**Hand-over after the visit to the water utility**

They are renewing the shut-off points on their DN500 trunk mains. Today crews drive out and close them by hand. They want a motorized flanged butterfly valve that the control room can shut or throttle. Other utilities have the same chambers, so plan for 400 a year. It is a mid-priced product: cost matters, but a failed valve means digging up a road.

**Fits into**
- Flanges to EN 1092-2, DN500 PN10; face to face 229 mm (EN 558 series 13).
- Straight pipe of 500 mm bore for at least 300 mm on both sides.
- Chamber room: 800 mm along the pipe, 800 mm across, 1,500 mm high overall. The hoist allows 300 kg.
- 380 V three-phase supply. Remote commands at 24 V; they want 4-20 mA position and volt-free contacts for open, shut and ready.

**Must do**
- Clean water up to 50 °C at 10 bar, with pressure from either side. Seat test 11 bar, shell test 15 bar.
- Full stroke in 25 to 45 s, because faster causes surge. Up to ten strokes in a row.
- Stay where it is when power fails.
- Be worked by one person without power, with no more than 150 N at the hand. The motor must not start meanwhile, and nothing the operator holds may turn under power.
- Run from hired generators whose phases are sometimes swapped, without driving the wrong way.
- Local, stop and remote control on the valve, each lockable with a padlock.
- Chambers flood: IP67.

**Service**
- The seat must be replaceable without taking out the disc.
- Motor and controls must come off while the main is under pressure.
- The valve's top must follow ISO 5211, so that they can fit other drives later.

## Design

**What 10 bar does to a half-metre disc**

The disc seals at a radius of 235.15 mm, so 10 bar pushes on it with π × 235.15² × 1 N/mm² = 174 kN. That force sets the stem, its bearings and most of the torque.

With a bearing friction of 0.12 on a 50 mm stem, the bearings take 174 kN × 0.12 × 25 mm = 520 N m. I estimate 850 N m for the rubber seat and 130 N m for the packing, both to be tested. The disc's sideways offset, chosen below, adds 520 N m. Seating therefore needs 2,020 N m.

**Keeping the stem out of the seat**

A concentric disc in a rubber liner is the cheapest layout, but its stem pierces the sealing ring and the disc rubs at the stem all through the stroke. A triple-offset metal seat suits heat, which water at 50 °C doesn't bring.

I choose a double offset. The seat lies 48 mm ahead of the stem, so the ring is unbroken. The stem stands 3 mm beside the pipe axis, so the disc leaves the seat as it opens. The price is 174 kN × 3 mm = 520 N m.

The seat is a moulded EPDM ring. A retainer with 12 M8 screws clamps only its root, so it changes from the flange face with the disc in place. The disc's rim overlaps the moulded lip by about 1.4 mm, and clamping the root adds to that. The body's throat backs the lip from one side and the retainer's nose from the other, because pressure can come from either.

**Disc, stem and body**

The disc is ductile iron with six ribs and a closed spine between its hubs. Only its edge needs to be stainless, so a turned 304 rim is shrunk on by 0.16 mm and held by 12 M4 screws. Warming it by 60 K opens it by 450 × 17e-6 × 60 = 0.46 mm, enough to drop it on.

Each stem bearing takes 87 kN. Its middle lies 39 mm outside the disc's hub, which bends the 50 mm stem at the hub face to 87,000 × 39 / 12,270 = 276 MPa. That calls for hardened 420 stainless steel. The bought PTFE-lined liners, 40 mm long, carry 87,000 / (50 × 40) = 43 MPa on average. Two 16 mm pins tie stem and disc.

The body's barrel has a 14 mm wall. At the shell test its hoop stress is 1.5 × 250 / 14 = 27 MPa, modest for ductile iron.

**From 1,400 rpm to a quarter turn in half a minute**

A 32 s stroke from a four-pole motor needs a reduction near 3,000. One worm stage would need a wheel with as many teeth. I use two: 62:1 in the actuator and 48:1 in a gearbox on the valve, 2,976 together.

A 550 W motor gives 3.75 N m. With efficiencies of 0.55 and 0.36, the stem gets 3.75 × 62 × 0.55 × 48 × 0.36 = 2,210 N m at rated load. A 370 W motor would be rated for only 1,490 N m there and could seat the disc only in overload.

Three spur stages could replace the first worm with less loss. But a worm's thrust is a direct measure of torque: two load rings beside its bearing read it both ways, and the controller trips at 160 N m on the actuator's output, or 2,765 N m at the stem. ISO 5211 allows F14 only 2,000 N m, so the valve's top is F16.

The gearbox worm has a lead angle of atan(4/48) = 4.8°, so it holds as long as friction stays above about 0.08. The gearbox stays on the valve and the actuator hangs on its input flange by four M12 bolts. Motor and controls can then come off with the main live. A bevel stage would let me turn the motor, but the room doesn't ask for it.

The slow sector is GJS-600 iron on a nitrided steel worm; the faster actuator wheel is bronze. Both have throated teeth, which wrap round the worm. Two M20 stop screws catch the sector about a degree beyond the electrical limits.

**Working it by hand**

Pushing the handwheel in engages slots with a cross pin in the motor worm; a lock pin holds it there. Lifting the pin lets a spring push the wheel out again, so it stands still under power. On the way in, a rod opens a switch in the contactor coils' circuit before the slots reach the pin.

With sticky worms at a friction of 0.15, seating takes about 8 N m. At the grip's radius of 88 mm that is 91 N. The wheel drives through a brass pin with two 2.3 mm necks, meant to shear at about 14 N m.

**Controls that survive a flooded chamber**

The motor's contactors are interlocked. Their coil current passes a phase relay, a thermal protector, the hand interlock and the limit switches, so swapped phases or a hot motor stop it without software. A 20:1 worm drive turns the cam shaft by 216° per stroke, within one turn, so simple cams and a single-turn potentiometer suffice. A sliding latch enters a notch in the selector knob at local, stop and remote, and takes a padlock.

Cables end in a separate terminal box. The joints of the electrical housings have O-rings. The joint round the coupling between gearbox and actuator has none; lip seals at either end part that space from both gear rooms.

**How 400 a year are made**

That number pays for sand-casting patterns but not for die-casting tools. Valve and gearbox castings are ductile iron; actuator housings are A356 aluminium to save weight. Most cast walls get 1.5° of draft, and machining is kept mainly to joints, bores and threads. Shafts and bushes are turned, most flat parts laser cut. The small display lid is printed.

Bought: motor kit, bearings, liners, seals, packing, keys, springs, load rings, switches, contactors, relay, transformer, display, glands and fasteners.

**Order of assembly**

1. Press the liners into their bushes and these into the body. Place the disc and slide the stem down through it.
2. Screw the thrust ring to the stem, then pin the disc. Fit the foot, then seat and retainer.
3. Pack the gland and bolt on the yoke, whose windows leave the gland within reach.
4. Build the gearbox aside and lower it over the stem's keys.
5. Build the actuator aside, wire it, then bolt it on. Set limits and trips.

**Check against the brief**

- Flanges and 229 mm face to face: met. The open disc reaches about 125 mm into the pipe on either side, within the 300 mm given.
- Room: met, 675 × 714 × 1,366 mm of 800 × 800 × 1,500. The raised display lid brings the height to about 1,411.
- Mass: met by estimate, 260 of 300 kg, without grease.
- 10 bar from both sides, seat and shell tests: to be tested.
- 50 °C: to be tested, chiefly on the seat.
- Stroke: met, 32 s within 25 to 45. Ten take 5.3 minutes; the motor's heating over them is to be tested.
- Holding without power: to be tested under vibration. At rest the lead angle holds the disc if friction stays above 0.08, which has to be measured.
- Hand force: met, 91 of 150 N by calculation. Hand interlock: met, its switch opens after 2.2 mm of push and the slots reach the pin after 4. Still handwheel: not shown for a push while the motor runs, as it may still be turning when the slots arrive. Its run-down must be measured and the gap made to suit.
- Swapped phases: missed. The valve never drives the wrong way, but it stands still until the phases are put right. A changeover contactor ahead of the motor's pair, set by a relay that reads the phase order, must do that itself; its room has to be worked out.
- Padlocked modes: met, with a notch for each. Remote signals: wired to the strip; the board's part in them is to be tested.
- Throttling: a remote stop can leave the disc part open; cavitation and the flow's torque there have to be worked out.
- IP67: to be tested. The coupling's joint lets water reach lip seals that face their grease, so the input flange needs an O-ring there.
- Seat change: met.
- ISO 5211 top: met, F16 on the yoke. The yoke's own bolts are M20 like F16's, on the same circle. By stress area M14 would hold only 4,000 × 115 / 245 = 1,880 N m, less than the trip's 2,765. The yoke's opening is 80 mm high, because a 65 mm bolt with its 12.5 mm head needs 77.5 to go in.
- Drive removal under pressure: four bolts free the actuator, but the gearbox's worm then holds alone, so this rests on the same vibration test.
- Years without failure: not shown; seat, liners and gears need an endurance test.
- Cost: not costed; castings and bought parts have yet to be priced.

Weak spots, some still open:
- Rated torque exceeds the seating estimate by only 9 %. The trip leaves 37 %, but the seat's friction must be measured early.
- A full stroke by hand takes 2,976 / 4 = 744 turns. The force is low; the job is long.
- At a worm friction of 0.12 the two stages pass on about 0.30 and 0.39 of the hand's work, so a strong operator can put 14 × 2,976 × 0.30 × 0.39 = 4,900 N m on the stem before the pin shears, more than F16's 4,000. Thinner necks must cut that: at 2.0 mm they shear at 14 × (2.0 / 2.3)² = 10.6 N m at the wheel, or 3,700 N m on the stem; seating needs 8 at the wheel. But at a friction of 0.10 the stages pass on 0.34 and 0.44, and 10.6 × 2,976 × 0.34 × 0.44 = 4,700 N m gets through, so the friction of the greased gears must be measured before the necks are sized.
- The liners' edges see far more than the average, about 120 MPa by estimate, because the stem bends. They allow 140, but the 11 bar seat test makes it 132, so the edge pressure must be worked out more closely before release.
- The packing needs retightening now and then.
- Out of the pipe the valve must stay slung or be laid down; its foot is no safe stand on uneven ground. A stand bolted to its flange holes must hold it upright there; its width has to be worked out from the centre of gravity.

**A valve that can still topple, twist, stall or flood**

The model that follows still lacks four changes: the changeover contactor, the shear pin's thinner necks, the stand and the coupling's O-ring. All four hold up its release.

design.py (build123d, millimetres) builds the pieces and their assembly, and ends with product, the parts list, where each made piece names the folder of its shop programs. Its other words: bodies: what moves as one, the first standing still; joins: how the copies of a body hold; joints: a tree, each at 0 in the pose drawn; after: joints that move first; holds_by: the pair that keeps a setting, or hand, or load; stops: copies that meet at the end of a range; couples: gears, screws, belts and cables; followers: pushed along until they touch; springs: their two ends; order: each copy with the way it comes from, and how far; show: about six seconds of the product at work; stands: false if it is held, hung or bolted down; mounted: what a wall, door or bench holds; yearly: how many are made in a year; spec: the ratings, loads, sizes and flows of such a product; drives: what moves each axis; tools: tool points with their payload; harnesses: wires and cables with their ends, holds and runs, cut to length; fills: oil, gas, sand, potting or vacuum in a vessel, not drawn. Part 1 of 6:

FILE: design.py
"""Motorized flanged butterfly valve DN500 PN10: double-offset valve, yoke, quarter-turn worm gearbox, multi-turn actuator."""

from math import acos, asin, cos, degrees, pi, radians, sin, sqrt, tan

from build123d import *


# ---------------------------------------------------------------- sizes: valve (heights from the pipe axis)
AXIS_Z = 395  # pipe axis above the floor
OPENING, STROKE = 15, 90
ECCENTRIC = 3  # pipe axis beside the stem
FACE = 114.5  # half of 229 between the faces, EN 558 series 13
FLANGE_R, FLANGE_FRONT, FLANGE_BACK, RAISED_R = 335, 110.5, 84.5, 291  # EN 1092-2 DN500 PN10
PIPE_BOLT_R, PIPE_BOLTS = 310, 20
SERRATIONS, SERRATION = (273, 279, 285), 0.8  # V-grooves in the raised faces: radii, depth
BORE_R, BARREL_R, SADDLE_R, SADDLE_W = 250, 264, 277, 180
THROAT_R, SEAT_BED_R, SEAT_HOOK_R = 240, 249, 244
SEAT_X, SEAT_WEB, THROAT_FROM, THROAT_X = 48, 10, 18, 34
SEAT_ROOT, SEAT_SQUEEZE, SEAT_SWELL = 16, 1.2, 0.5
SEAT_LIP, SEAT_SHOULDERS = (-1, 232.8, 2.5), (239, 237)  # the lip's apex and its rounding; the radii where its back and front flanks begin
RETAINER_R, RETAINER_BORE_R, RETAINER_BACK, RETAINER_SCREW_R, RETAINER_SINK = 266, 241, 96.5, 256, 8.5
RETAINER_NOSE_X, RETAINER_NOSE_R = 8, 237.5  # the retainer's bore is narrowest here, just before the seat's lip
BALL_R, DISC_FRONT, DISC_BACK = 240, 60, 38  # the disc's edge is part of a sphere
RIM_FROM, RIM_BORE, RIM_SHRINK = 37, 450, 0.16  # the rim goes on at 80 C, over its greased O-ring, and screws hold it
RIM_RAMP, RIM_BLEND, RIM_NOSE_R, RIM_EDGE = 3.5, 6, 230, 1  # both edges ramp down under the seat's lip: length, blend into the sphere, radius and rounding at the front
RIM_MOUTH = 3, 1.2  # lead-in for the O-ring: length, rise
RIM_STOP_X, RIM_STOP_R = 32, 235  # the shoulder behind the rim, flush with the foot of its ramp
HUB_R, HUB_FROM, HUB_TO, SPINE_ROOM_R = 45, 102, 223, 28  # a closed spine joins the hubs: 110 MPa on its crest at 10 bar
DISC_RIB, DISC_RIBS = 18, [(way * z, reach) for z, reach in ((40, 210), (118, 174), (170, 122)) for way in (1, -1)]  # across the disc's back, out to its rim: thickness, heights and reaches
PIN_Z, PIN_D, PIN_L, PIN_THREAD = 160, 16, 90, (8, 18)
PIN_SINK = 20  # across the countersinks of the stem's cross holes, which pass through the upper liner
PIN_PLAY = 0.08
STEM_D, STEM_TOP = 50, 636
STEM_KEY, STEM_KEY_Z, STEM_KEYS = (14, 9, 100), 581, (0, 180)  # ISO 773, two opposite each other
BUSH_D, BUSH_FROM, BUSH_BOSS_R = 60, 242, 42
BUSH_L, BUSH_PRESS, BUSH_FLANGE, THRUST_PLAY = 90, 0.05, 4, 0.4
# The two press fits close the liner's bore from 50.15 to 50.05, which leaves the stem 0.1 of play.
# Its wound wall gives to the bent stem: at 10 bar it bears 43 MPa on average and 120 at its edge, of 140.
LINER, LINER_PLAY, LINER_OVERSIZE = (STEM_D, 55, 40), 0.15, 0.1  # ISO 4379, drawn as bought
BUSH_END = BUSH_FROM + BUSH_L
STEM_FOOT = -BUSH_END - THRUST_PLAY
NECK_R, RIB, TOP_R, TOP_UNDER, BODY_TOP = 55, 14, 105, 379, 401
F16_BOLT_R, F16_SPIGOT, SPIGOT_PLAY = 82.5, 130, 0.1  # ISO 5211 F16
BOX_D, BOX_FLOOR, BOX_MOUTH = 66, BUSH_END - BUSH_FLANGE, 404  # stuffing box
WASHER_T, PACKING, PACKING_RINGS, SLEEVE_L = 18, 8, 5, 32
GLAND_T, GLAND_BOLT_X = 12, 48
PACKING_TOP = BUSH_END + WASHER_T + PACKING * PACKING_RINGS
LOWER_HUB_R, BODY_FOOT, FOOT_SEAL = 62, -348, (79.6, 2.7)  # the O-ring's recess: across, deep
THRUST_D, THRUST_T, THRUST_ROOM, FOOT_RECESS = 68, 10, 70, (48, 2)
FOOT_R, FOOT_BEAD, FOOT_PLATE = 129, 22, 20
FOOT_H, FOOT_SPIGOT, THRUST_FLOOR = AXIS_Z + BODY_FOOT, AXIS_Z + STEM_FOOT - THRUST_T, -BOX_FLOOR
YOKE_H, YOKE_SOLE, YOKE_HEAD, YOKE_WALL_W, YOKE_WALL_Y = 116, 19, 17, 80, 72  # its own bolts go in through the opening
YOKE_WASHER = 21, 37, 3  # ISO 7089 M20
YOKE_Z = AXIS_Z + BODY_TOP

# ---------------------------------------------------------------- sizes: gearbox (from the stem, at the worm's height)
GEAR_BASE, GEAR_TOP, POT_FOOT, POT_R, POT_ROOM_R = -70, 54, -35, 123, 113
GEAR_SPIGOT, THRUST_PAD_R = GEAR_BASE - 4, 55
WORM_Z = YOKE_Z + YOKE_H - GEAR_BASE
SECTOR_MODULE, SECTOR_TEETH, SECTOR_W, WORM_D, WORM_L, WORM_SHANK = 4, 48, 40, 48, 76, 37  # DIN 3996: 600 MPa on the flanks at seating, 700 at the trip, of 870 for this duty
WORM_X = -(SECTOR_MODULE * SECTOR_TEETH + WORM_D) / 2
JOURNAL_D, SECTOR_SHOULDER, SECTOR_FOOT, SECTOR_TOP = 80, 23, -73, 69
SECTOR_HUB_R, SECTOR_COLLAR_R, SECTOR_FLANK, SECTOR_BACKLASH, SECTOR_RELIEF = 52, 49, 43, 0.4, 25
HUB_SEALS = (-67, 64)  # O-rings at the outer ends of the sector's journals, which so run in the grease
STOP_Y, STOP_BOSS, STOP_BOSS_X = 68, 40, 121
STOP_FACE, STOP_GAP, STOP_L, STOP_BOSS_ROOT = 40, 1.25, 100, 84  # the screws stand half a turn beyond the limits
STOP_PAD, STOP_PAD_R = 52, 9  # the sector's milled stop faces: where they begin, their run-out
STOP_SEAL = 20.7, 28, 1.5  # under the cap nuts
LID_T, LID_CROWN, LID_SCREW_R, LID_WASHER = 7, 11, 111, (8.1, 14.8, 2)  # DIN 127 B 8
GASKET_T, GASKET_GAP = 1, 0.8  # under the indicator cap
LID_REGISTER, LID_SPIGOT_L, POT_RIM_Z = 207, 12, 30  # the pot's rim holds the lid's spigot all round
LID_HUB, LID_TOP, DIAL_Z = SECTOR_SHOULDER + 0.3 - GEAR_TOP, SECTOR_TOP - GEAR_TOP, SECTOR_TOP + GASKET_GAP
TICK_R, TICK_L, TICK_W, TICK_DEPTH = 61, 16, 2.5, 0.5
DIAL_R, DIAL_T, POINTER_T, POINTER_SHUT = 47, 5, 3, -70
TUBE_R, TUBE_END, CAP_R, CAP_T, CAP_BOSS_D, CAP_H = 44, 126, 49, 10, 56, 20
TUBE_ROOM_R, TUBE_SEAT_L = 33, 34  # cored out between the bearing seats
TAPER_BEARING, TAPER_SEAT = (30, 62, 21.25), 116  # ISO 355 32206
SHIM = 50, 62, 0.5  # DIN 988, chosen to take up the bearings' play
CLAW_FROM, CLAW_TO, CLAW_D, CLAW_BORE, CLAW_KEY, CLAW_KEY_AT = 130, 166, 48, 25, (8, 7, 32), 148.5
CLAW_CLEAR = 2  # the hub stands on the worm's shoulder, this far from the input flange's web
DOG_H, DOG_GAP, CLAW_GAPS, OUTPUT_GAPS = 10, 61, (60, 180, 300), (90, 210, 330)  # the gaps are two degrees wider than the dogs
INPUT_R, INPUT_BOSS_R, INPUT_FRONT, INPUT_BACK = 95, 62, 149, 161
WORM_SEAL, INPUT_SCREW_SEAT = (30, 47, 7), 18  # ISO 6194
BASE_R, BASE_T, BASE_BOLT_R, BASE_SPIGOT, BASE_RECESS = 92.5, 20, 80, 125, 4  # JB 2920 size 3

# ---------------------------------------------------------------- sizes: actuator (from where motor axis and column cross)
WHEEL_MODULE, WHEEL_TEETH, WHEEL_W, MOTOR_WORM_D, MOTOR_WORM_L, MOTOR_WORM_SHANK = 2, 62, 22, 36, 40, 30.5  # DIN 3996: 240 MPa on the flanks at seating, 280 at the trip, of 425
DROP = (WHEEL_MODULE * WHEEL_TEETH + MOTOR_WORM_D) / 2  # output axis under the motor's
ACTUATOR_Y, MOTOR_Z = 280, WORM_Z + DROP
CASE_FRONT, CASE_BACK, CASE_R, CASE_ROOM_R = INPUT_BACK - ACTUATOR_Y, 78, 78, 68
CASE_NOSE = CASE_FRONT - BASE_RECESS + 1
REAR_R, REAR_T, REAR_SPIGOT_L = 86, 9, 10
OUTPUT_BEARING, OUTPUT_FRONT, OUTPUT_BACK = (45, 75, 16), -48, 46  # ISO 15 6009, inner faces
OUTPUT_NOSE, OUTPUT_TAIL, OUTPUT_HOLLOW, OUTPUT_SHANK = CLAW_TO + 0.5 - ACTUATOR_Y, OUTPUT_BACK + OUTPUT_BEARING[2], (28, 50), 51
OUTPUT_SEAT = OUTPUT_BEARING[1] - 0.03  # ISO 286 N7
OUTPUT_SEAL, OUTPUT_SEAL_Y = (45, 62, 8), -100  # ISO 6194
WHEEL_BORE, WHEEL_HUB, WHEEL_HUB_D, WHEEL_COLLAR, WHEEL_KEY, WHEEL_BACKLASH = 48, 20, 66, 3, (14, 9, 36), 0.2
COLUMN_R, COLLAR_R, COLLAR_Z, DECK_Z = 71, 85, 43, 36
CASE_FLANGE_Z, CASE_TOP = 78, 102
PLUG_AT, PLUG_Y, PLUG_BOSS = (-30, 91), -54, 17  # grease plug: z, x
PLUG_SEAL, NECK_SEAL = (8.7, 13, 1), (6.7, 10, 1)  # under the screws whose holes go through a wall
REGISTER_L, HOUSING_SINK = 3, 20  # the control housing's spigots and the counterbores of its screws
EARTH_AT = 24, 0  # the outer earth screw: z, x
MOTOR_FACE, MOTOR_TUBE_R, MOTOR_FLANGE_R, MOTOR_EAR, MOTOR_FLANGE_T, MOTOR_SCREW_SEAT = -114, 68, 76, 54, 24, 11
SHELL_R, SHELL_L, MOTOR_EAR_T = 66, 181, 14
SHIELD_D, SHIELD_HALF, SHIELD_GAP, HEAD_BOSS_R = 116, 8, 0.3, 38  # the shield is screwed to the boss, and the shell stays clear of its face
MOTOR_SOCKET = 18, 13, 10
STATOR_D, STATOR_BORE, STATOR_FROM, STATOR_L, WINDING = 110, 67, 44, 80, 22  # from the motor's face
MOTOR_FRONT_BEARING, MOTOR_FRONT_AT = (17, 40, 12), -2  # 6203
MOTOR_REAR_BEARING, MOTOR_REAR_AT = (15, 35, 11), 158  # 6202
WAVE_WASHER, MOTOR_WASHER = (29, 34.5, 1.5), (8.4, 15, 0.8)  # as fitted: behind that bearing, under the motor's screws
ROTOR_BORE, STATOR_SHRINK, TANG, TANG_L, TANG_PLAY = 22, 0.16, 8, 8, 0.1  # half the stator's shrink is left when the shell is at 100 C
THRUST_BEARING, THRUST_X, LOAD_RING_L, LOAD_RING_PLAY = (25, 52, 15), -72, 12, 0.15  # 6205 between two load rings
MOTOR_SEAL, MOTOR_SEAL_X, SEAL_FLOOR = WORM_SEAL, THRUST_X + LOAD_RING_L, 2  # ISO 6194, keeps the grease from the rings, the motor and the duct
GREASE_FROM, LEADS_X = MOTOR_SEAL_X + MOTOR_SEAL[2] + SEAL_FLOOR, (THRUST_X - THRUST_BEARING[2] - 3, THRUST_X + 3)
TAIL_BEARING, TAIL_X = (20, 47, 14), 118  # 6204
WORM_HEAD, TANG_END, WORM_TAIL, CROSS_PIN_X, CROSS_PIN = -100, -93, 158, 152, (6, 35)
HEAD_GROOVE, TAIL_GROOVE, CLIP_GROOVE_W = 23.9, 19, 1.3  # DIN 471 25 and 20
DUCT_Z, DUCT_D, LEAD_SLOT = 44, 16, 10  # ways of the motor's and the load rings' leads
SPRING_SEAT_D, SHOULDER_D, SHOULDER_L = 55, 42, 7  # in the gear case: for the return spring, behind the motor seal, before the tail bearing
HAND_TUBE_R, HAND_FLANGE_R, HAND_EAR, HAND_FLANGE_X, HAND_FACE, HAND_FLANGE_T = 50, 58, 42, 119, 148, 8
HAND_DRUM_R, HAND_DRUM_L, HAND_NOSE_FLATS, HAND_NOSE_L = 49, 41, 46, 76  # from the housing's joint face
HAND_SPIGOT, HAND_SPIGOT_L, HAND_ROOM = 76, 9, 64
HAND_SEAL_X = 221  # at the mouth of the nose: the journal and its lock grooves lie behind it, in the grease
HAND_SHAFT_D, BELL_X, BELL_L, PUSH = 20, 159, 18, 11
BELL_BORE, BELL_SLOT, BELL_SLOT_DEPTH, BELL_SLOTS = 21, 7, 9, (45, 135)
RETURN_FROM, RETURN_L, HAND_WASHER_T = 134, 36, 3
SPRING_PLATE_R, SPRING_PLATE_T, SPRING_SINK, BELL_R, BELL_COLLAR_R = 30, 5, 2, 19, 24
SPRING_PLATE_X = RETURN_FROM + RETURN_L - SPRING_SINK
ROD_D, ROD_Z, ROD_SLOT, INTERLOCK_X = 8, 41, 12, 30  # the interlock's rod and its switch
HAND_FLOOR = BELL_X + BELL_L + HAND_WASHER_T - HAND_FACE
LOCK_X, LOCK_BOSS_Z, LOCK_TIP, LOCK_TOP, BUTTON_H = 205, 45, 7.2, 67, 6
GUIDE_HEAD, GUIDE_FLATS, GUIDE_BORE, BUTTON_THREAD = 7, 17, 6.1, 4
PIN_SEAL_Z, GUIDE_NECK, GUIDE_SEAL = 4, 9.6, (12.5, 2.5)  # O-rings: round the pin in the guide's head, and on the guide's neck in a recess of the boss
LOCK_SEAT, LOCK_COLLAR, LOCK_GUIDE_L, LIFT = 16, 3, 10, 5
HUB_X, HUB_L, HUB_BORE, HUB_PLAY = 241, 29, 14, 0.2
# The handwheel drives through a cross pin. At a worm friction of 0.15 seating takes 8 N m, and matching the motor's trip 11; at 14 the pin shears and saves gears and stem.
SHEAR_PIN, SHEAR_NECK, SHEAR_HEAD = (4, 34), (2.3, 0.8), (4.01, 5)  # across and long: the pin, its necks, its knurled head
SHEAR_Z = 6  # from the hub's back
HAND_SHAFT_L = HUB_X + HUB_L + HUB_PLAY - BELL_X
HANDWHEEL_R, HANDWHEEL_RIM, HANDWHEEL_T, HANDWHEEL_DISH, SPOKES = 100, 21, 18, 40, 4
GRIP_R, GRIP_ANGLE, GRIP_SEAT, GRIP_COLLAR, GRIP_FLATS, GRIP_L = 88, -45, 51, 7, 12, 80
GRIP_BORE, GRIP_STUD, GRIP_RECESS, GRIP_WASHER, SPINDLE_TOP = 10, 11, (13, 4.3), (6.4, 12, 1.6), GRIP_COLLAR + GRIP_L - 4
TRAVEL_MODULE, TRAVEL_TEETH, TRAVEL_W, TRAVEL_WORM_D, TRAVEL_BACKLASH = 1, 20, 6, 54, 0.2
CAM_AT = ((TRAVEL_MODULE * TRAVEL_TEETH + TRAVEL_WORM_D) / 2, -32)
TRAVEL_WORM_L, TRAVEL_HUB, TRAVEL_HUB_D, TRAVEL_SCREW_Z = 10, 26, 16, 14
CAM_SHAFT_D, SLEEVE_D, SLEEVE_FLANGE = 8, 24, 4
SLEEVE_SEAL_Z, CAM_SEAL_Z = -6, -8  # O-rings that keep the grease under the deck
CAM_R, CAM_LIFT, CAM_T, CAM_LOBE, CAM_BORE = 11.5, 2, 10, 25, 10
CAM_SCREW = 150  # degrees from the lobe: it faces away from the switch when that trips
SWITCH, SWITCH_GAP, SWITCH_TRIP, SWITCH_TRAVEL, PLUNGER_AT, PLUNGER_R = (16, 28, 10.3), 3, 1.2, 2.4, 6, 1.9  # V3 micro switch
CAM_FOOT = CAM_LOBE + degrees(acos(CAM_R / (CAM_R + CAM_LIFT)))  # degrees from the lobe's middle: where its ramp begins,
CAM_TRIP = CAM_FOOT - degrees(acos((CAM_R + PLUNGER_R) / (CAM_R + PLUNGER_R + SWITCH_TRIP)))  # and where the switch opens
CHASSIS_Z, CHASSIS_R, CHASSIS_T, PILLAR_L, POST_L, PILLAR_STUD, PILLAR_TAP = 95, 73, 4, 85, 70, 6, 10
CHASSIS_TOP = CHASSIS_Z + CHASSIS_T
BOARD_Z, BOARD_R, BOARD_T, BOARD_NOTCH_D, BUSH_HOLE = CHASSIS_TOP + PILLAR_L, 72, 1.6, 28, 10.2
BOARD_TOP = BOARD_Z + BOARD_T
CAM_Z = BOARD_TOP + SWITCH[2] - CAM_T  # cams and limit switches stand on the board, and are set with only the top cover off
CARRIER_BORE, CARRIER_FLAT, CARRIER_HEAD = 6, 2.4, (16, 8)  # both cams lift off on their carrier, and its screw finds the shaft's flat again
CARRIER_L = SWITCH[2] + CAM_T + CARRIER_HEAD[1]
CAM_SHAFT_TOP = CAM_Z + CARRIER_L
PHASE_RELAY, PHASE_RELAY_AT = (30, 38, 32), (10, -36)
CONTACTOR, CONTACTOR_Y, TRANSFORMER_AT = (90, 58, 57), 22, (0, 30)
FUSE_AT, FUSE_Z, FUSE_NOTCH_D = (0, 64), CHASSIS_TOP + POST_L, 40  # on two posts: its carrier stands up through a notch of the board, and is drawn with only the top cover off
FUSE_BLOCK, FUSE_FOOT, FUSE_CARRIER, FUSE_TAB = (26, 11, 12), (44, 3), (23, 8, 21), (7, 5)  # length, width and height; the foot's length and thickness; the tabs' length and height
CARTRIDGE = 5.2, 20  # IEC 60127-2
POLE_PITCH, POLE_ROW, POLE_Z = 8.6, 15.5, 41  # terminals of the contactors
SWITCH_TABS, FUSE_TABS, BOBBIN, PROTECTOR_Y = (-10, -2, 6), (-7.5, 7.5), (31, 38), -43
SENSOR_CASE, SENSOR_ROTOR_D, SENSOR_WIPER, SENSOR_EAR_T, SENSOR_PINS_X, SENSOR_FLAT, SENSOR_FLAT_L = (28, 8), 12, (22, 4), 6, 18, 3.2, 12  # the hollow potentiometer, and the flat that turns it
SELECTOR = 26, 20, 12  # rotary switches: across, deep, bush
GROMMET, GROMMET_AT = (15, 20, 23), (-52, -26)  # bore, groove and rim
BOX_HALF, BOX_CORNER, ROOM_R, REGISTER_R, CONTROL_H = 88, 62, 76, 79, 69
BOX_SPIGOT_L, BOX_DRAFT = REGISTER_L - 0.5, 1.1
CONTROL_TOP = CASE_TOP + CONTROL_H
NAMEPLATE, NAMEPLATE_Z = (112, 48, 0.8), 36
COVER_FLANGE_T, COVER_R, COVER_TOP_R, COVER_H, COVER_WALL, HOOD_H, HOOD_WALL = 10, 85.5, 83, 97, 6, 125, 18
SHROUD_D, SHROUD_H = 26, 18  # round the heads of its screws
KNOB_X, KNOB_Y, KNOB_R, KNOB_H, KNOB_GAP, KNOB_TURN = 36, -38, 24, 29, 1, 45
KNOBS_SET = -KNOB_TURN, 0
KNOB_WALL, KNOB_HUB, KNOB_CEILING, KNOB_BUSH_D, KNOB_SCREW_Z, KNOB_SHAFT, CONTROL_SHAFT_D = 3.2, 11, 25.7, 12, 20, 25, 6
WINDOW, WINDOW_Y, WINDOW_LEDGE, DISPLAY_DROP = (60, 34, 3), 42, 5, 8
HINGE_Y, HINGE_UP, HINGE_LUG, HINGE_L, LID_SWING = 15, 4, 22, 50, 105
PAD_X, PAD_W, PAD_H, PAD_CORNER, PASSAGE_Z, PASSAGE_D = -98, 116, 64, 8, 143, 32
TERMINAL_Z, TERMINAL_R, TERMINAL_ROOM_R, TERMINAL_BACK, TERMINAL_FACE = 172, 62, 52, -128, -186
TERMINAL_FLOOR, TERMINAL_SPIGOT, TERMINAL_PLATE_T, STRIP_Z = -136, 116, 8, 16
TERMINAL_COVER_R, TERMINAL_COVER_L, TERMINAL_EAR_R, TERMINAL_EAR_T, TERMINAL_EAR_ANGLE = 67, 80, 71, 12, 52
TERMINAL_SPIGOT_L, NECK_PLATE_T, STRIP_SLOT, INNER_EARTH_AT = 10, 8, (60, 8, 3), (-15, -12.5)  # the earth screw's blind hole ends in the neck
MAINS_STRIP, SIGNAL_STRIP = (7, 7.62), (11, 5.08)  # ways and pitch
ENTRY_X, ENTRY_PITCH, ENTRY_Y, SMALL_ENTRY_Y = -45, 41.5, -84, -88  # from the terminal cover's joint face

# ---------------------------------------------------------------- standards and patterns
PITCH = {2: 0.4, 2.5: 0.45, 3: 0.5, 4: 0.7, 5: 0.8, 6: 1, 8: 1.25, 10: 1.5, 12: 1.75, 20: 2.5}  # ISO 261
GLAND_PITCH, GLAND_STUD = 1.5, 12  # EN 60423
CABLE_GLAND = {20: (27, 24, 15), 32: (40, 28, 25)}  # by the thread: flats, length, mouth
BUSH_PITCH = 0.75  # of the switches' M10 bushes
HEXAGON = {3: (5.5, 2), 6: (10, 4), 8: (13, 5.3), 10: (16, 6.4), 12: (18, 7.5), 14: (21, 8.8), 20: (30, 12.5)}  # ISO 4017: flats, height
SOCKET = {3: (5.5, 2.5), 4: (7, 3), 5: (8.5, 4), 6: (10, 5), 8: (13, 6), 10: (16, 8)}  # ISO 4762: head, key
CLEARANCE = {3: 3.4, 4: 4.5, 5: 5.5, 6: 6.6, 8: 9, 10: 11, 12: 13.5, 14: 15.5, 20: 22}  # ISO 273
PAN = {2: (4, 1.6), 3: (5.6, 2.4), 4: (8, 3.1)}  # ISO 7045: head, height
DRAFT = 1.5  # degrees, on cast walls
SLOPE = tan(radians(DRAFT))
LEAD_IN = 1.5  # chamfer of a bore that takes a seal
SPOT_FACE = 1.6  # depth of a screw head's seat in a cast face
UNDERCUT = 2  # width of the half-round groove at a ground shoulder
CENTRE_HOLE = 3.5  # depth of the 60 degree cone
K5, M5, G6, P7 = 0.01, 0.02, -0.02, -0.02  # ISO 286: shafts in a ball bearing, a roller bearing and a keyed hub, and a hole for a pin
SHAFT_PLAY = 0.04  # off the small shafts of the controls
KEY_DEPTH = {8: 4, 14: 5.5}  # ISO 773: depth in the shaft, by the key's width
KEY_CORNER = {8: 0.5, 14: 0.5}  # radius at the keyseat's floor, and the key's chamfer
CORD_GROOVE = {1.8: (1.4, 2.5), 2.65: (2.1, 3.6), 3.55: (2.8, 4.8)}  # ISO 3601-2: depth and width in a round, by the O-ring's cord
ACROSS = {"X": Plane.YZ, "Y": Plane.ZX, "Z": Plane.XY}  # places across an axis are (y, z), (z, x), (x, y)
THROUGH = {"X": Plane.XY, "Y": Plane.YZ, "Z": Plane.ZX}  # half sections are (along, radius)


def polar(r, angle):
    return r * cos(radians(angle)), r * sin(radians(angle))


def circle_of(r, count, start=0, centre=(0, 0)):
    return [(centre[0] + u, centre[1] + v) for u, v in (polar(r, start + 360 * k / count) for k in range(count))]


def corners(u, v, centre=(0, 0)):
    return [(centre[0] + a * u, centre[1] + b * v) for a, b in ((1, 1), (-1, 1), (-1, -1), (1, -1))]


def seat(way, level, at=(0, 0), turn=0):
    """A place on the face that lies at level on an axis and looks that way."""
    return ACROSS[way[1]].location * Location((*at, level), (180 * (way[0] == "-"), 0, turn))


def seats(way, level, places, turn=0):
    return [seat(way, level, at, turn) for at in places]


RETAINER_SCREWS = circle_of(RETAINER_SCREW_R, 12, 15)
RIM_SCREWS = circle_of(230, 12, 15)  # 10 bar push the rim off its shoulder with 15 kN
F16_BOLTS = circle_of(F16_BOLT_R, 4, 45)
GLAND_BOLTS = circle_of(GLAND_BOLT_X, 2)
FOOT_BOLTS = circle_of(50, 4, 45)
THRUST_SCREWS = circle_of(13, 2)
LID_SCREWS = circle_of(LID_SCREW_R, 6)
DIAL_SCREWS = circle_of(32, 2, POINTER_SHUT + 90)
STOPS = circle_of(STOP_Y, 2)
CAP_SCREWS = circle_of(40, 4, 45)
INPUT_SCREWS = circle_of(42, 4, 45)
BASE_BOLTS = circle_of(BASE_BOLT_R, 4, 45)
REAR_SCREWS = circle_of(78, 6, 30)
MOTOR_SCREWS = corners(MOTOR_EAR, MOTOR_EAR)
HAND_SCREWS = corners(HAND_EAR, HAND_EAR)
SHIELD_SCREWS = [polar(32.5, angle) for angle in (25, 155, 270)]  # uneven: it fits only with its hole on the duct
SOCKET_SCREWS = [(-13, 0), (-20, 0)]
BOX_SCREWS = corners(77, 56)
HOUSING_SCREWS = circle_of(92.5, 4, 45)  # under the top cover
SLEEVE_SCREWS = circle_of(18, 2, 50)
CHASSIS_SCREWS = circle_of(66, 3, 20)
PILLARS = circle_of(66, 3)
POSTS = [(-60, -11), (-58, 30), (-47, -43)]  # the wires are tied to them
CHASSIS_EARTHS, LOCK_WASHER_T = [(-64, 17), (-51, 17)], 0.5
BOARD_NOTCHES = [polar(BOARD_R, angle) for angle in (160, 205)]  # the wires come up here
SOCKETS = {"J1": (-43, -38), "J2": (-43, -26), "J3": (-42, -13), "J4": (-44, 3), "J5": (-44, 30), "J6": (-8, -56), "J7": (31, 50), "J8": (-20, -40), "J10": (-51, -9)}  # on the board
CONTACTOR_SCREWS = [(-40, -25), (40, 25)]
TRANSFORMER_SCREWS = circle_of(30, 2)
FUSE_SCREWS = circle_of(18, 2)
PHASE_RELAY_SCREWS = circle_of(23, 2, 90)
PHASE_POLES, PHASE_CONTACT = [(POLE_PITCH * k, 12) for k in (-1, 0, 1)], circle_of(POLE_PITCH / 2, 2, 0, (0, -12))
SENSOR_SCREWS = circle_of(19, 2, 90)
SWITCH_SCREWS = [(5.15, -11.1), (-5.15, 11.1)]
SWITCH_AT = (CAM_AT[0] - CAM_R - SWITCH_GAP - SWITCH[0] / 2, CAM_AT[1] - PLUNGER_AT)
BOARD_HOLES = [(x + u, y + v) for (x, y), screws in ((SWITCH_AT, SWITCH_SCREWS), (CAM_AT, SENSOR_SCREWS)) for u, v in screws]
INTERLOCK_AT = (INTERLOCK_X - PLUNGER_AT, ROD_D / 2 - CAM_LIFT + SWITCH_GAP + SWITCH[0] / 2)
INTERLOCK_SCREWS = [(INTERLOCK_AT[0] + v, INTERLOCK_AT[1] - u) for u, v in SWITCH_SCREWS]
DECK_PADS = (SLEEVE_D + 2, [CAM_AT]), (12, [(CAM_AT[0] + u, CAM_AT[1] + v) for u, v in SLEEVE_SCREWS] + INTERLOCK_SCREWS)
NAMEPLATE_SCREWS = corners(NAMEPLATE[0] / 2 - 5, 0)[:2]
KNOBS = [(KNOB_X, KNOB_Y), (-KNOB_X, KNOB_Y)]
LATCH_ANGLE, LATCH_POST, LATCH_EYE, LATCH_TRAVEL = 240, 34, 49, 4.5  # about and from the red knob's axis
TAB_W, TAB_T, TAB_PLAY, TAB_Z, TAB_POST, LATCH_NOSE, SHACKLE_D = 10, 2, 0.3, 7, (9, 17, 10.5), 5, 6.5
LATCH_PIN, LATCH_PIN_L, LATCH_WASHER = 5.5, 3, (5.7, 9, 0.15)  # DIN 923 M4; a bowed washer presses the latch with 7 N
AT_LATCH = Pos(*KNOBS[0]) * Rot(0, 0, LATCH_ANGLE) * Pos(LATCH_POST, 0)  # in the top cover
DISPLAY_SCREWS = circle_of(37, 2, 0, (0, WINDOW_Y))
NECK_SCREWS = corners(26, 9, (0, PASSAGE_Z + 2))
TERMINAL_EARS = [polar(TERMINAL_EAR_R, side * TERMINAL_EAR_ANGLE) for side in (1, -1)]  # at the rear
TIE_SCREWS = circle_of(18, 2, 90, (-44.5, 0))  # through the cover's end, between its entries
TERMINAL_PLATE_SCREWS = [polar(46, angle) for angle in (0, 90, 180)]
STRIP_SCREWS = circle_of(35, 2)
LARGE_ENTRIES = [(ENTRY_PITCH, ENTRY_X), (-ENTRY_PITCH, ENTRY_X)]
TICKS = [POINTER_SHUT + STROKE * k / 6 for k in range(7)]
AT_STEM, AT_WORM = Pos(0, -ECCENTRIC), Pos(WORM_X, 0)  # in the body and the disc; in the gear housing

# ---------------------------------------------------------------- holes: size, depth, and the places of their mouths in the piece
PIPE_HOLES = [(28, FLANGE_FRONT - FLANGE_BACK, seats(way, level, circle_of(PIPE_BOLT_R, PIPE_BOLTS, 180 / PIPE_BOLTS))) for way, level in (("+X", FLANGE_FRONT), ("-X", -FLANGE_FRONT))]  # EN 1092-2
TOP_HOLES = CLEARANCE[20], BODY_TOP - TOP_UNDER, AT_STEM * seats("+Z", BODY_TOP, F16_BOLTS)
RETAINER_TAPS = 8, 17, seats("+X", RETAINER_BACK, RETAINER_SCREWS)
GLAND_TAPS = 10, 26, AT_STEM * seats("+Z", BOX_MOUTH, GLAND_BOLTS)
FOOT_TAPS = 10, 19, AT_STEM * seats("-Z", BODY_FOOT, FOOT_BOLTS)
DISC_PIN_HOLES = PIN_D + P7, PIN_L + 0.5, AT_STEM * seats("-X", -HUB_R, circle_of(PIN_Z, 2, 90))
RIM_SINKS = 4, RIM_FROM - RIM_STOP_X, seats("-X", RIM_STOP_X, RIM_SCREWS)
RIM_TAPS = 4, 9, seats("-X", RIM_FROM, RIM_SCREWS)
STEM_PIN_HOLES = PIN_D + PIN_PLAY, STEM_D, seats("-X", -STEM_D / 2, circle_of(PIN_Z, 2, 90))
STEM_PIN_MOUTHS = STEM_PIN_HOLES[2] + seats("+X", STEM_D / 2, circle_of(PIN_Z, 2, 90))
STEM_TAPS = 8, 18, seats("-Z", STEM_FOOT, THRUST_SCREWS)
THRUST_SINKS = 8, THRUST_T, seats("-Z", 0, THRUST_SCREWS)
RETAINER_HOLES = CLEARANCE[8], FLANGE_FRONT - RETAINER_BACK, seats("+X", FLANGE_FRONT - SEAT_X, RETAINER_SCREWS)
RETAINER_COUNTERBORES = 14, RETAINER_SINK, RETAINER_HOLES[2]
JACKING_TAPS = 8, FLANGE_FRONT - RETAINER_BACK, seats("+X", FLANGE_FRONT - SEAT_X, circle_of(RETAINER_SCREW_R, 4))
FOOT_HOLES = CLEARANCE[10], FOOT_PLATE, seats("+Z", FOOT_H, FOOT_BOLTS)
SOLE_HOLES = CLEARANCE[20], YOKE_SOLE, seats("-Z", 0, F16_BOLTS)
HEAD_HOLES = CLEARANCE[20], YOKE_HEAD, seats("+Z", YOKE_H, F16_BOLTS)  # ISO 5211 F16
F16_TAPS = 20, 29, seats("-Z", GEAR_BASE, F16_BOLTS)  # ISO 5211 F16
STOP_TAPS = 20, STOP_BOSS_X - STOP_BOSS_ROOT + 3, seats("+X", STOP_BOSS_X, STOPS)
LID_TAPS = 8, 13, seats("+Z", GEAR_TOP, LID_SCREWS)
CAP_TAPS = 8, 17, AT_WORM * seats("-Y", -TUBE_END, CAP_SCREWS)
INPUT_TAPS = 10, 20, AT_WORM * seats("+Y", TUBE_END, INPUT_SCREWS)
LID_HOLES = CLEARANCE[8], LID_T, seats("+Z", LID_T, LID_SCREWS)
DIAL_TAPS = 5, 9, seats("+Z", SECTOR_TOP, DIAL_SCREWS)
DIAL_SINKS = 5, DIAL_T, seats("+Z", DIAL_T, DIAL_SCREWS)
POINTER_TAP = 3, DIAL_T, [seat("+Z", DIAL_T)]
POINTER_SINK = 3, POINTER_T, [seat("+Z", POINTER_T)]
CAP_HOLES = CLEARANCE[8], CAP_T, seats("+Z", CAP_T, CAP_SCREWS)
BASE_HOLES = CLEARANCE[12], INPUT_BACK - INPUT_FRONT, seats("+Z", INPUT_BACK - TUBE_END, BASE_BOLTS)  # JB 2920 size 3
INPUT_HOLES = CLEARANCE[10], INPUT_BACK - TUBE_END - BASE_RECESS, seats("+Z", INPUT_BACK - TUBE_END - BASE_RECESS, INPUT_SCREWS)
INPUT_COUNTERBORES = 18, INPUT_HOLES[1] - INPUT_SCREW_SEAT, INPUT_HOLES[2]
REAR_HOLES = CLEARANCE[6], REAR_T, seats("+Z", REAR_T, REAR_SCREWS)
CROSS_PIN_HOLE = CROSS_PIN[0] + P7, TAIL_BEARING[0] + 2, [seat("+X", TAIL_BEARING[0] / 2 + 1, (0, CROSS_PIN_X))]
SHIELD_DUCT = DUCT_D, 2 * SHIELD_HALF, [seat("+Z", SHIELD_HALF, (0, -DUCT_Z))]
SHIELD_HOLES = CLEARANCE[5], 2 * SHIELD_HALF, seats("+Z", SHIELD_HALF, [(y, -z) for y, z in SHIELD_SCREWS])
SOCKET_TAPS = 3, 8, SHIELD_DUCT[2][0] * seats("+Z", 0, SOCKET_SCREWS)
HAND_HOLES = CLEARANCE[6], HAND_FLANGE_T + SPOT_FACE, seats("+X", HAND_FLANGE_T + SPOT_FACE, HAND_SCREWS)
HAND_SPOT_FACES = 12, SPOT_FACE, HAND_HOLES[2]
GUIDE_TAP = 12, LOCK_GUIDE_L + 3, [seat("+Z", LOCK_BOSS_Z, (LOCK_X - HAND_FACE, 0))]
SPRING_ROOM, LOCK_BORE = (10.2, LOCK_BOSS_Z - LOCK_SEAT, GUIDE_TAP[2]), (6, LOCK_BOSS_Z - 7, GUIDE_TAP[2])
HAND_SHAFT_TAP = 6, 12, [seat("+Z", HAND_SHAFT_L)]
SHAFT_CROSS_HOLE = SHEAR_PIN[0], HUB_BORE, [seat("+Y", HUB_BORE / 2, (HUB_X + SHEAR_Z - BELL_X, 0))]
HUB_CROSS_HOLE = SHEAR_PIN[0], SHEAR_PIN[1] + 2, [seat("+Y", SHEAR_PIN[1] / 2 + 1, (SHEAR_Z, 0))]
GRIP_TAP = 8, 13, [seat("+Z", GRIP_SEAT, (GRIP_R, 0))]
SPINDLE_TAP = 6, 12, [seat("+Z", SPINDLE_TOP)]
AT_OUTPUT, AT_CAM = Pos(0, 0, -DROP), Pos(*CAM_AT)  # in the gear case
BASE_TAPS = 12, BASE_T, AT_OUTPUT * seats("-Y", CASE_FRONT, BASE_BOLTS)  # JB 2920 size 3
REAR_TAPS = 6, 14, AT_OUTPUT * seats("+Y", CASE_BACK, REAR_SCREWS)
EARTH_TAP = 5, 9, [seat("+Y", CASE_BACK, EARTH_AT)]
MOTOR_TAPS = 8, MOTOR_EAR_T + 2, seats("-X", MOTOR_FACE, MOTOR_SCREWS)
SHIELD_TAPS = 5, 11, seats("-X", MOTOR_FACE + SHIELD_HALF, SHIELD_SCREWS)
HAND_TAPS = 6, 15, seats("+X", HAND_FACE, HAND_SCREWS)
PLUG_TAP = 8, 13, [seat("-Y", PLUG_Y, PLUG_AT)]
PLUG_HOLE = 6.8, 34, PLUG_TAP[2]
ROD_HOLE = ROD_D, HAND_FACE - COLUMN_R + 10, [seat("+X", HAND_FACE, (0, ROD_Z))]
ROD_TAP = 4, 10, [seat("+Z", SPRING_PLATE_X)]
SPRING_GROOVE = 48, SPRING_SEAT_D, SPRING_SINK, seat("-Z", 0)
INTERLOCK_TAPS = 3, 7.5, seats("+Z", DECK_Z, INTERLOCK_SCREWS)
DUCT = DUCT_D, 52, [seat("-X", MOTOR_FACE + SHIELD_HALF, (0, DUCT_Z))]
HOUSING_TAPS = 6, 13, seats("+Z", CASE_TOP, HOUSING_SCREWS)
CHASSIS_TAPS = 5, 12, seats("+Z", CHASSIS_Z, CHASSIS_SCREWS)
SLEEVE_BORE = SLEEVE_D, 17, [seat("+Z", DECK_Z, CAM_AT)]
SLEEVE_TAPS = 4, 9.5, AT_CAM * seats("+Z", DECK_Z, SLEEVE_SCREWS)
SHELL_HOLES = CLEARANCE[8], MOTOR_FLANGE_T, seats("-Z", 0, MOTOR_SCREWS)
SHELL_COUNTERBORES = 16, MOTOR_FLANGE_T + 6 - MOTOR_SCREW_SEAT, seats("+Z", MOTOR_FLANGE_T + 6, MOTOR_SCREWS)
SLEEVE_HOLES = CLEARANCE[4], SLEEVE_FLANGE, seats("+Z", SLEEVE_FLANGE, SLEEVE_SCREWS)
CAM_TAP = 4, CAM_R - CAM_BORE / 2 + 1, [Rot(0, 0, CAM_SCREW) * seat("+X", CAM_R, (0, CAM_T / 2))]
CARRIER_TAP = 4, (CARRIER_HEAD[0] - CARRIER_BORE) / 2 + 1, [seat("+X", CARRIER_HEAD[0] / 2, (0, CARRIER_L - CARRIER_HEAD[1] / 2))]
CHASSIS_THREADS = [(d, CHASSIS_T, Pos(*at) * seats("+Z", CHASSIS_T, places)) for d, at, places in (
    (4, (0, 0), PILLARS + POSTS + CHASSIS_EARTHS), (4, (0, CONTACTOR_Y), CONTACTOR_SCREWS), (4, TRANSFORMER_AT, TRANSFORMER_SCREWS), (3, PHASE_RELAY_AT, PHASE_RELAY_SCREWS), (4, FUSE_AT, FUSE_SCREWS))]
HOUSING_HOLES = CLEARANCE[6], CONTROL_H - HOUSING_SINK, seats("-Z", 0, HOUSING_SCREWS)
HOUSING_COUNTERBORES = 11, HOUSING_SINK, seats("+Z", CONTROL_H, HOUSING_SCREWS)
BOX_TAPS = 8, 18, seats("+Z", CONTROL_H, BOX_SCREWS)
NECK_TAPS = 6, 14, Pos(0, 0, -CASE_TOP) * seats("-X", PAD_X, NECK_SCREWS)
PAD_PASSAGE = PASSAGE_D, 28, [seat("-X", PAD_X, (0, PASSAGE_Z - CASE_TOP))]
NAMEPLATE_TAPS = 3, 7, Pos(0, 0, NAMEPLATE_Z) * seats("+X", BOX_HALF, NAMEPLATE_SCREWS)
COVER_HOLES = CLEARANCE[8], SHROUD_H, seats("-Z", 0, BOX_SCREWS)
COVER_COUNTERBORES = 15, SHROUD_H - COVER_FLANGE_T, seats("+Z", SHROUD_H, BOX_SCREWS)
SWITCH_HOLES = BUSH_HOLE, COVER_WALL, seats("+Z", COVER_H, KNOBS)
DISPLAY_TAPS = 3, 7.5, seats("-Z", HOOD_H - COVER_WALL - DISPLAY_DROP, DISPLAY_SCREWS)
KNOB_HOLE = 3.2, KNOB_R - KNOB_BUSH_D / 2 + 1, [seat("+Y", KNOB_R, (KNOB_SCREW_Z, 0))]
KNOB_TAP = 3, KNOB_BUSH_D / 2 - 2, [seat("+Y", KNOB_BUSH_D / 2, (KNOB_SCREW_Z, 0))]
TAB_TAP = 4, 7, [AT_LATCH * seat("+Z", COVER_H + TAB_Z)]
HINGE_HOLE = 3 + P7, HINGE_LUG, [seat("+X", HINGE_LUG / 2, (HINGE_Y, HOOD_H + HINGE_UP))]
KNUCKLE_HOLES = 3.2, (HINGE_L - HINGE_LUG) / 2, [seat("+X", HINGE_L / 2), seat("-X", -HINGE_L / 2)]
NECK_HOLES = CLEARANCE[6], PAD_X - TERMINAL_FLOOR, Pos(0, 0, -TERMINAL_Z) * seats("+X", PAD_X - TERMINAL_FACE, NECK_SCREWS)
NECK_PASSAGE = PASSAGE_D, NECK_HOLES[1] + SPOT_FACE, [seat("+X", PAD_X - TERMINAL_FACE, (0, PASSAGE_Z - TERMINAL_Z))]
INNER_EARTH_TAP = 4, 10, [seat("-X", TERMINAL_FLOOR - TERMINAL_FACE, INNER_EARTH_AT)]
FLOOR_SPOT_FACES = 11, SPOT_FACE, seats("-X", TERMINAL_FLOOR - TERMINAL_FACE - SPOT_FACE, [(y, z - TERMINAL_Z) for y, z in NECK_SCREWS] + [INNER_EARTH_AT])
EAR_HOLES = CLEARANCE[6], TERMINAL_EAR_T, seats("-X", 0, TERMINAL_EARS)
TERMINAL_PLATE_TAPS = 4, 12, seats("-X", 0, TERMINAL_PLATE_SCREWS)
EAR_TAPS = 6, 15, seats("+X", 0, TERMINAL_EARS)
TIE_TAPS = 6, 22, seats("-X", 0, TIE_SCREWS)
TIE_HOLES = CLEARANCE[6], 9, seats("-X", -TERMINAL_COVER_L, TIE_SCREWS)
TIE_SPOT_FACES = 11, NECK_SEAL[2], TIE_HOLES[2]
ENTRY_TAPS = [(32, 16, seats("-Y", ENTRY_Y, LARGE_ENTRIES)), (20, 16, [seat("-Y", SMALL_ENTRY_Y, (0, ENTRY_X))])]  # EN 60423, pitch 1.5
ENTRY_HOLES = [(d - GLAND_PITCH, 74, places) for d, _, places in ENTRY_TAPS]
TERMINAL_PLATE_HOLES = CLEARANCE[4], TERMINAL_PLATE_T, seats("+Z", TERMINAL_PLATE_T, TERMINAL_PLATE_SCREWS)
STRIP_TAPS = 4, TERMINAL_PLATE_T, seats("+Z", TERMINAL_PLATE_T, corners(STRIP_SCREWS[0][0], STRIP_Z))
TRAVEL_TAP = 4, TRAVEL_HUB_D / 2 - 3, [seat("+X", TRAVEL_HUB_D / 2, (0, TRAVEL_SCREW_Z))]

# O-ring grooves in faces: inside, outside, depth and place
MOTOR_GROOVE = 122, 129.2, 2, seat("-Z", 0)
BOX_GROOVES = [(160.4, 167.6, 2, seat(way, level)) for way, level in (("-Z", 0), ("+Z", CONTROL_H))]
HAND_GROOVE = 98, 105.2, 2, seat("-X", 0)
NECK_GROOVE = 36, 43.2, 2, NECK_PASSAGE[2][0]


# ---------------------------------------------------------------- features
def outline(points):
    """A closed sketch; a third number rounds that corner."""
    with BuildSketch() as sketch:
        Polygon(*[point[:2] for point in points], align=None)
        for u, v, r in (point for point in points if len(point) == 3):
            fillet(sketch.vertices().sort_by_distance((u, v, 0))[0], r)
    return sketch.sketch


def turned(points, axis="Z", at=(0, 0), mode=Mode.ADD):
    """Revolves a half section of (along, radius) points."""
    centre = ACROSS[axis].from_local_coords(at)
    revolve(Pos(centre) * (THROUGH[axis] * outline(points)), Axis(centre, ACROSS[axis].z_dir), mode=mode)


def slab(sketch, start, end, axis="Z", mode=Mode.ADD, taper=0):
    """Extrudes a sketch along an axis from one level to another."""
    extrude(ACROSS[axis].offset(start) * sketch, abs(end - start), dir=ACROSS[axis].z_dir * (1 if end > start else -1), taper=taper, mode=mode)


def discs(d, places=((0, 0),)):
    with BuildSketch() as sketch:
        with Locations(*places):
            Circle(d / 2)
    return sketch.sketch


def panel(w, h, r=0, places=((0, 0),), turn=0):
    with BuildSketch() as sketch:
        with Locations(*places):
            RectangleRounded(w, h, r, rotation=turn) if r else Rectangle(w, h, rotation=turn)
    return sketch.sketch


def lugs(places, width, reach):
    """Round-ended lugs from each place along its radius to the radius reach."""
    with BuildSketch() as sketch:
        for place in map(Vector, places):
            SlotCenterPoint((place + place.normalized() * reach) / 2, place, width)
    return sketch.sketch


def eared(r, places, ear):
    """A round flange that runs out along tangents into an ear at each place."""
    with BuildSketch() as sketch:
        Circle(r)
        for place in map(Vector, places):
            way, spread = Vector(1, 0).get_signed_angle(place, Vector(0, 0, 1)), degrees(acos((r - ear) / place.length))
            Polygon((0, 0), polar(r, way - spread), place + Vector(polar(ear, way - spread)), place + Vector(polar(ear, way + spread)), polar(r, way + spread), align=None)
        with Locations(*places):
            Circle(ear)
    return sketch.sketch


def creases(part, inside=True):
    """The sharp inside corners of a shape, or else its sharp outside edges."""
    sides = {}
    for face in part.faces():
        for edge in face.edges():
            sides.setdefault(edge, []).append((face.normal_at(edge @ 0.5), edge % 0.5))
    return ShapeList(edge for edge, ((a, way), *other) in sides.items() for b, _ in other if a.cross(b).dot(way) * (-1 if inside else 1) > 0.2)


def boss(d, start, end, axis="Z", places=((0, 0),)):
    slab(discs(d, places), start, end, axis)


def bore(d, start, end, axis="Z", places=((0, 0),)):
    slab(discs(d, places), start, end, axis, Mode.SUBTRACT)


def sink(points, places):
    """Takes a turned tool's shape out at each place."""
    with BuildPart() as tool:
        turned(points)
    add([place * tool.part for place in places], mode=Mode.SUBTRACT)

def pierce(d, depth, places):
    """Holes through a wall of that depth, or with a flat floor."""
    sink([(0, 0), (0, d / 2), (-depth, d / 2), (-depth, 0)], places)


def lead_in(d, size, places):
    sink([(0, 0), (0, d / 2 + size), (-size, d / 2), (-size, 0)], places)


def drill(d, depth, places):
    sink([(0, 0), (0, d / 2), (-depth, d / 2), (-depth - 0.3 * d, 0)], places)


def tap(d, depth, places):
    """Blind coarse threads, drilled three pitches deeper."""
    core, floor = (d - PITCH[d]) / 2, -depth - 3 * PITCH[d]
    sink([(0, 0), (0, d / 2), (-depth, d / 2), (-depth, core), (floor, core), (floor - 0.6 * core, 0)], places)


def countersink(d, depth, places):
    """Clearance holes for ISO 10642 heads."""
    pierce(CLEARANCE[d], depth, places)
    lead_in(CLEARANCE[d], 1.12 * d - CLEARANCE[d] / 2, places)


def centre_holes(places):
    sink([(0, 0), (0, CENTRE_HOLE * tan(radians(30))), (-CENTRE_HOLE, 0)], places)


def groove(inner, outer, start, end, axis="Z", at=(0, 0)):
    turned([(start, inner / 2), (end, inner / 2), (end, outer / 2), (start, outer / 2)], axis, at, Mode.SUBTRACT)


def ring_groove(d, level, cord, axis="Z"):
    depth, width = CORD_GROOVE[cord]
    groove(d - 2 * depth, d, level - width / 2, level + width / 2, axis)


def bore_groove(d, level, cord, axis="Z"):
    ring_groove(d + 2 * CORD_GROOVE[cord][0], level, cord, axis)


def undercut(d, shoulder, way):
    """Run-out for the grinding wheel, where a journal that points that way along z meets its shoulder."""
    add(Pos(0, 0, shoulder + way * UNDERCUT / 2) * Solid.make_torus(d / 2, UNDERCUT / 2), mode=Mode.SUBTRACT, clean=False)


def seal_groove(inner, outer, depth, place):
    sink([(0, inner / 2), (0, outer / 2), (-depth, outer / 2), (-depth, inner / 2)], [place])


def keyseat(d, key, level, turns=(0,)):
    """ISO 773 seats in a shaft along z, turned from its -x side."""
    with BuildSketch() as slot:
        with Locations((0, level)):
            SlotOverall(key[2], key[0], rotation=90)
    with BuildPart() as pocket:
        slab(slot.sketch, KEY_DEPTH[key[0]] - d / 2, -d, "X")
        fillet(pocket.edges().group_by(Axis.X)[-1], KEY_CORNER[key[0]])
    add([Rot(0, 0, turn) * pocket.part for turn in turns], mode=Mode.SUBTRACT)


def keyed_bore(d, key, start, end, turns=(0,)):
    """ISO 773 bore along z, its keyways turned from the -x side."""
    reach = d / 2 + key[1] - KEY_DEPTH[key[0]] + 0.3
    bore(d, start, end)
    lead_in(d, 0.5, [seat("-Z", start), seat("+Z", end)])
    for turn in turns:
        slab(panel(reach, key[0], places=[polar(-reach / 2, turn)], turn=turn), start, end, mode=Mode.SUBTRACT)


def key_place(d, key, level):
    return seat("-X", KEY_DEPTH[key[0]] - d / 2, (0, level), 90)


def worm_thread(module, pitch_d, length, shank=0, left=False):
    """A single-start worm of 20 degrees about z, with fillets onto its shank; a gap faces +x at z = 0."""
    lead, root, tip = pi * module, pitch_d / 2 - 1.25 * module, pitch_d / 2 + module
    narrow, wide = (lead / 4 + k * module * tan(radians(20)) for k in (-1.25, 1.25))
    turns = int(length / 2 / lead) + 2
    with BuildPart() as gap:
        with BuildLine() as path:
            Helix(lead, lead, pitch_d / 2, lefthand=left)
        sweep(Plane.ZX * outline([(-narrow, root), (narrow, root), (wide, tip + module / 4), (-wide, tip + module / 4)]), path.line, is_frenet=True)
    with BuildPart() as worm:
        Cylinder(tip, length, rotation=(0, 0, 90))
        if shank:
            Cylinder(shank / 2, length + 2 * module, rotation=(0, 0, 90))
            fillet(creases(worm), module / 2)
        for k in range(-turns, turns):
            add(Pos(0, 0, k * lead) * gap.part, mode=Mode.SUBTRACT, clean=False)
    return worm.part


def wheel_rim(module, teeth):
    """A worm wheel's radius beside its throat."""
    return module * (teeth + 3) / 2


def tooth_gap(module, teeth, width, worm_d, backlash, left):
    """What the worm's thread, with backlash and a rounded crest, sweeps out of its wheel; it faces +x at z = 0."""
    r, slope, nose, lean = module * teeth / 2, tan(radians(20)), 0.38 * module, module / 2 * (-1 if left else 1)
    crest, rim = worm_d / 2 + 1.25 * module, wheel_rim(module, teeth) + module / 50
    land = pi * module / 4 + backlash / 2 - (1.25 * module - nose) * slope - nose / cos(radians(20))
    thread = [(crest - nose + u, land + v) for u, v in (polar(nose, angle) for angle in range(0, 71, 2))]  # radius, half thickness
    thread += [(thread[-1][0] - drop, thread[-1][1] + drop * slope) for drop in (k * module / 40 for k in range(1, 110))]
    steps = [k / 11 for k in range(12)]

    def flank(z, side):
        """In each plane across the wheel the thread is a rack that rolls on the pitch circle."""
        rack = [(r + worm_d / 2 - sqrt(radius**2 - z**2), half + side * lean * asin(z / radius)) for radius, half in thread if radius > abs(z)]
        radii = [rack[0][0] + (rim - rack[0][0]) * step**2 for step in steps]
        return [(*polar(q, side * degrees(max(y / r + abs(acos(x / q) - sqrt(q**2 - x**2) / r) for x, y in rack if x <= q))), z) for q in radii]

    sections = []
    for z in (width / 2 * k / 3 for k in range(-3, 4)):
        rise, fall = flank(z, 1), flank(z, -1)
        with BuildLine(mode=Mode.PRIVATE) as section:
            add([Edge.make_spline(list(map(Vector, points)), parameters=steps) for points in (rise, fall)])
            Polyline(rise[-1], (rim + module, (rise[-1][1] + fall[-1][1]) / 2, z), fall[-1])
            Line(fall[0], rise[0])
        sections.append(section.wire())
    return Solid.make_loft(sections)


def throated_teeth(module, teeth, width, worm_d, backlash, left=False):
    """A wheel about z that wraps round its worm and meets it along lines; a tooth faces +x at z = 0."""
    rim, hollow, pitch = wheel_rim(module, teeth), worm_d / 2 - module, 360 / teeth
    lip, gap = sqrt(hollow**2 - (hollow - module / 2) ** 2), tooth_gap(module, teeth, width, worm_d, backlash, left)
    with BuildPart() as segment:
        with BuildSketch(THROUGH["Z"]):
            with BuildLine():
                ThreePointArc((-lip, rim), (0, rim - module / 2), (lip, rim))
                Polyline((lip, rim), (width / 2, rim), (width / 2, 0), (-width / 2, 0), (-width / 2, rim), (-lip, rim))
            make_face()
        revolve(axis=Axis.Z, revolution_arc=pitch)
        add([Rot(0, 0, pitch * k / 2) * gap for k in (-1, 1, 3)], mode=Mode.SUBTRACT, clean=False)
    skin = segment.faces().filter_by(GeomType.PLANE, reverse=True) + segment.faces().filter_by(Axis.Z)
    return Solid(Shell([Rot(0, 0, pitch * k) * face for k in range(teeth) for face in skin]))
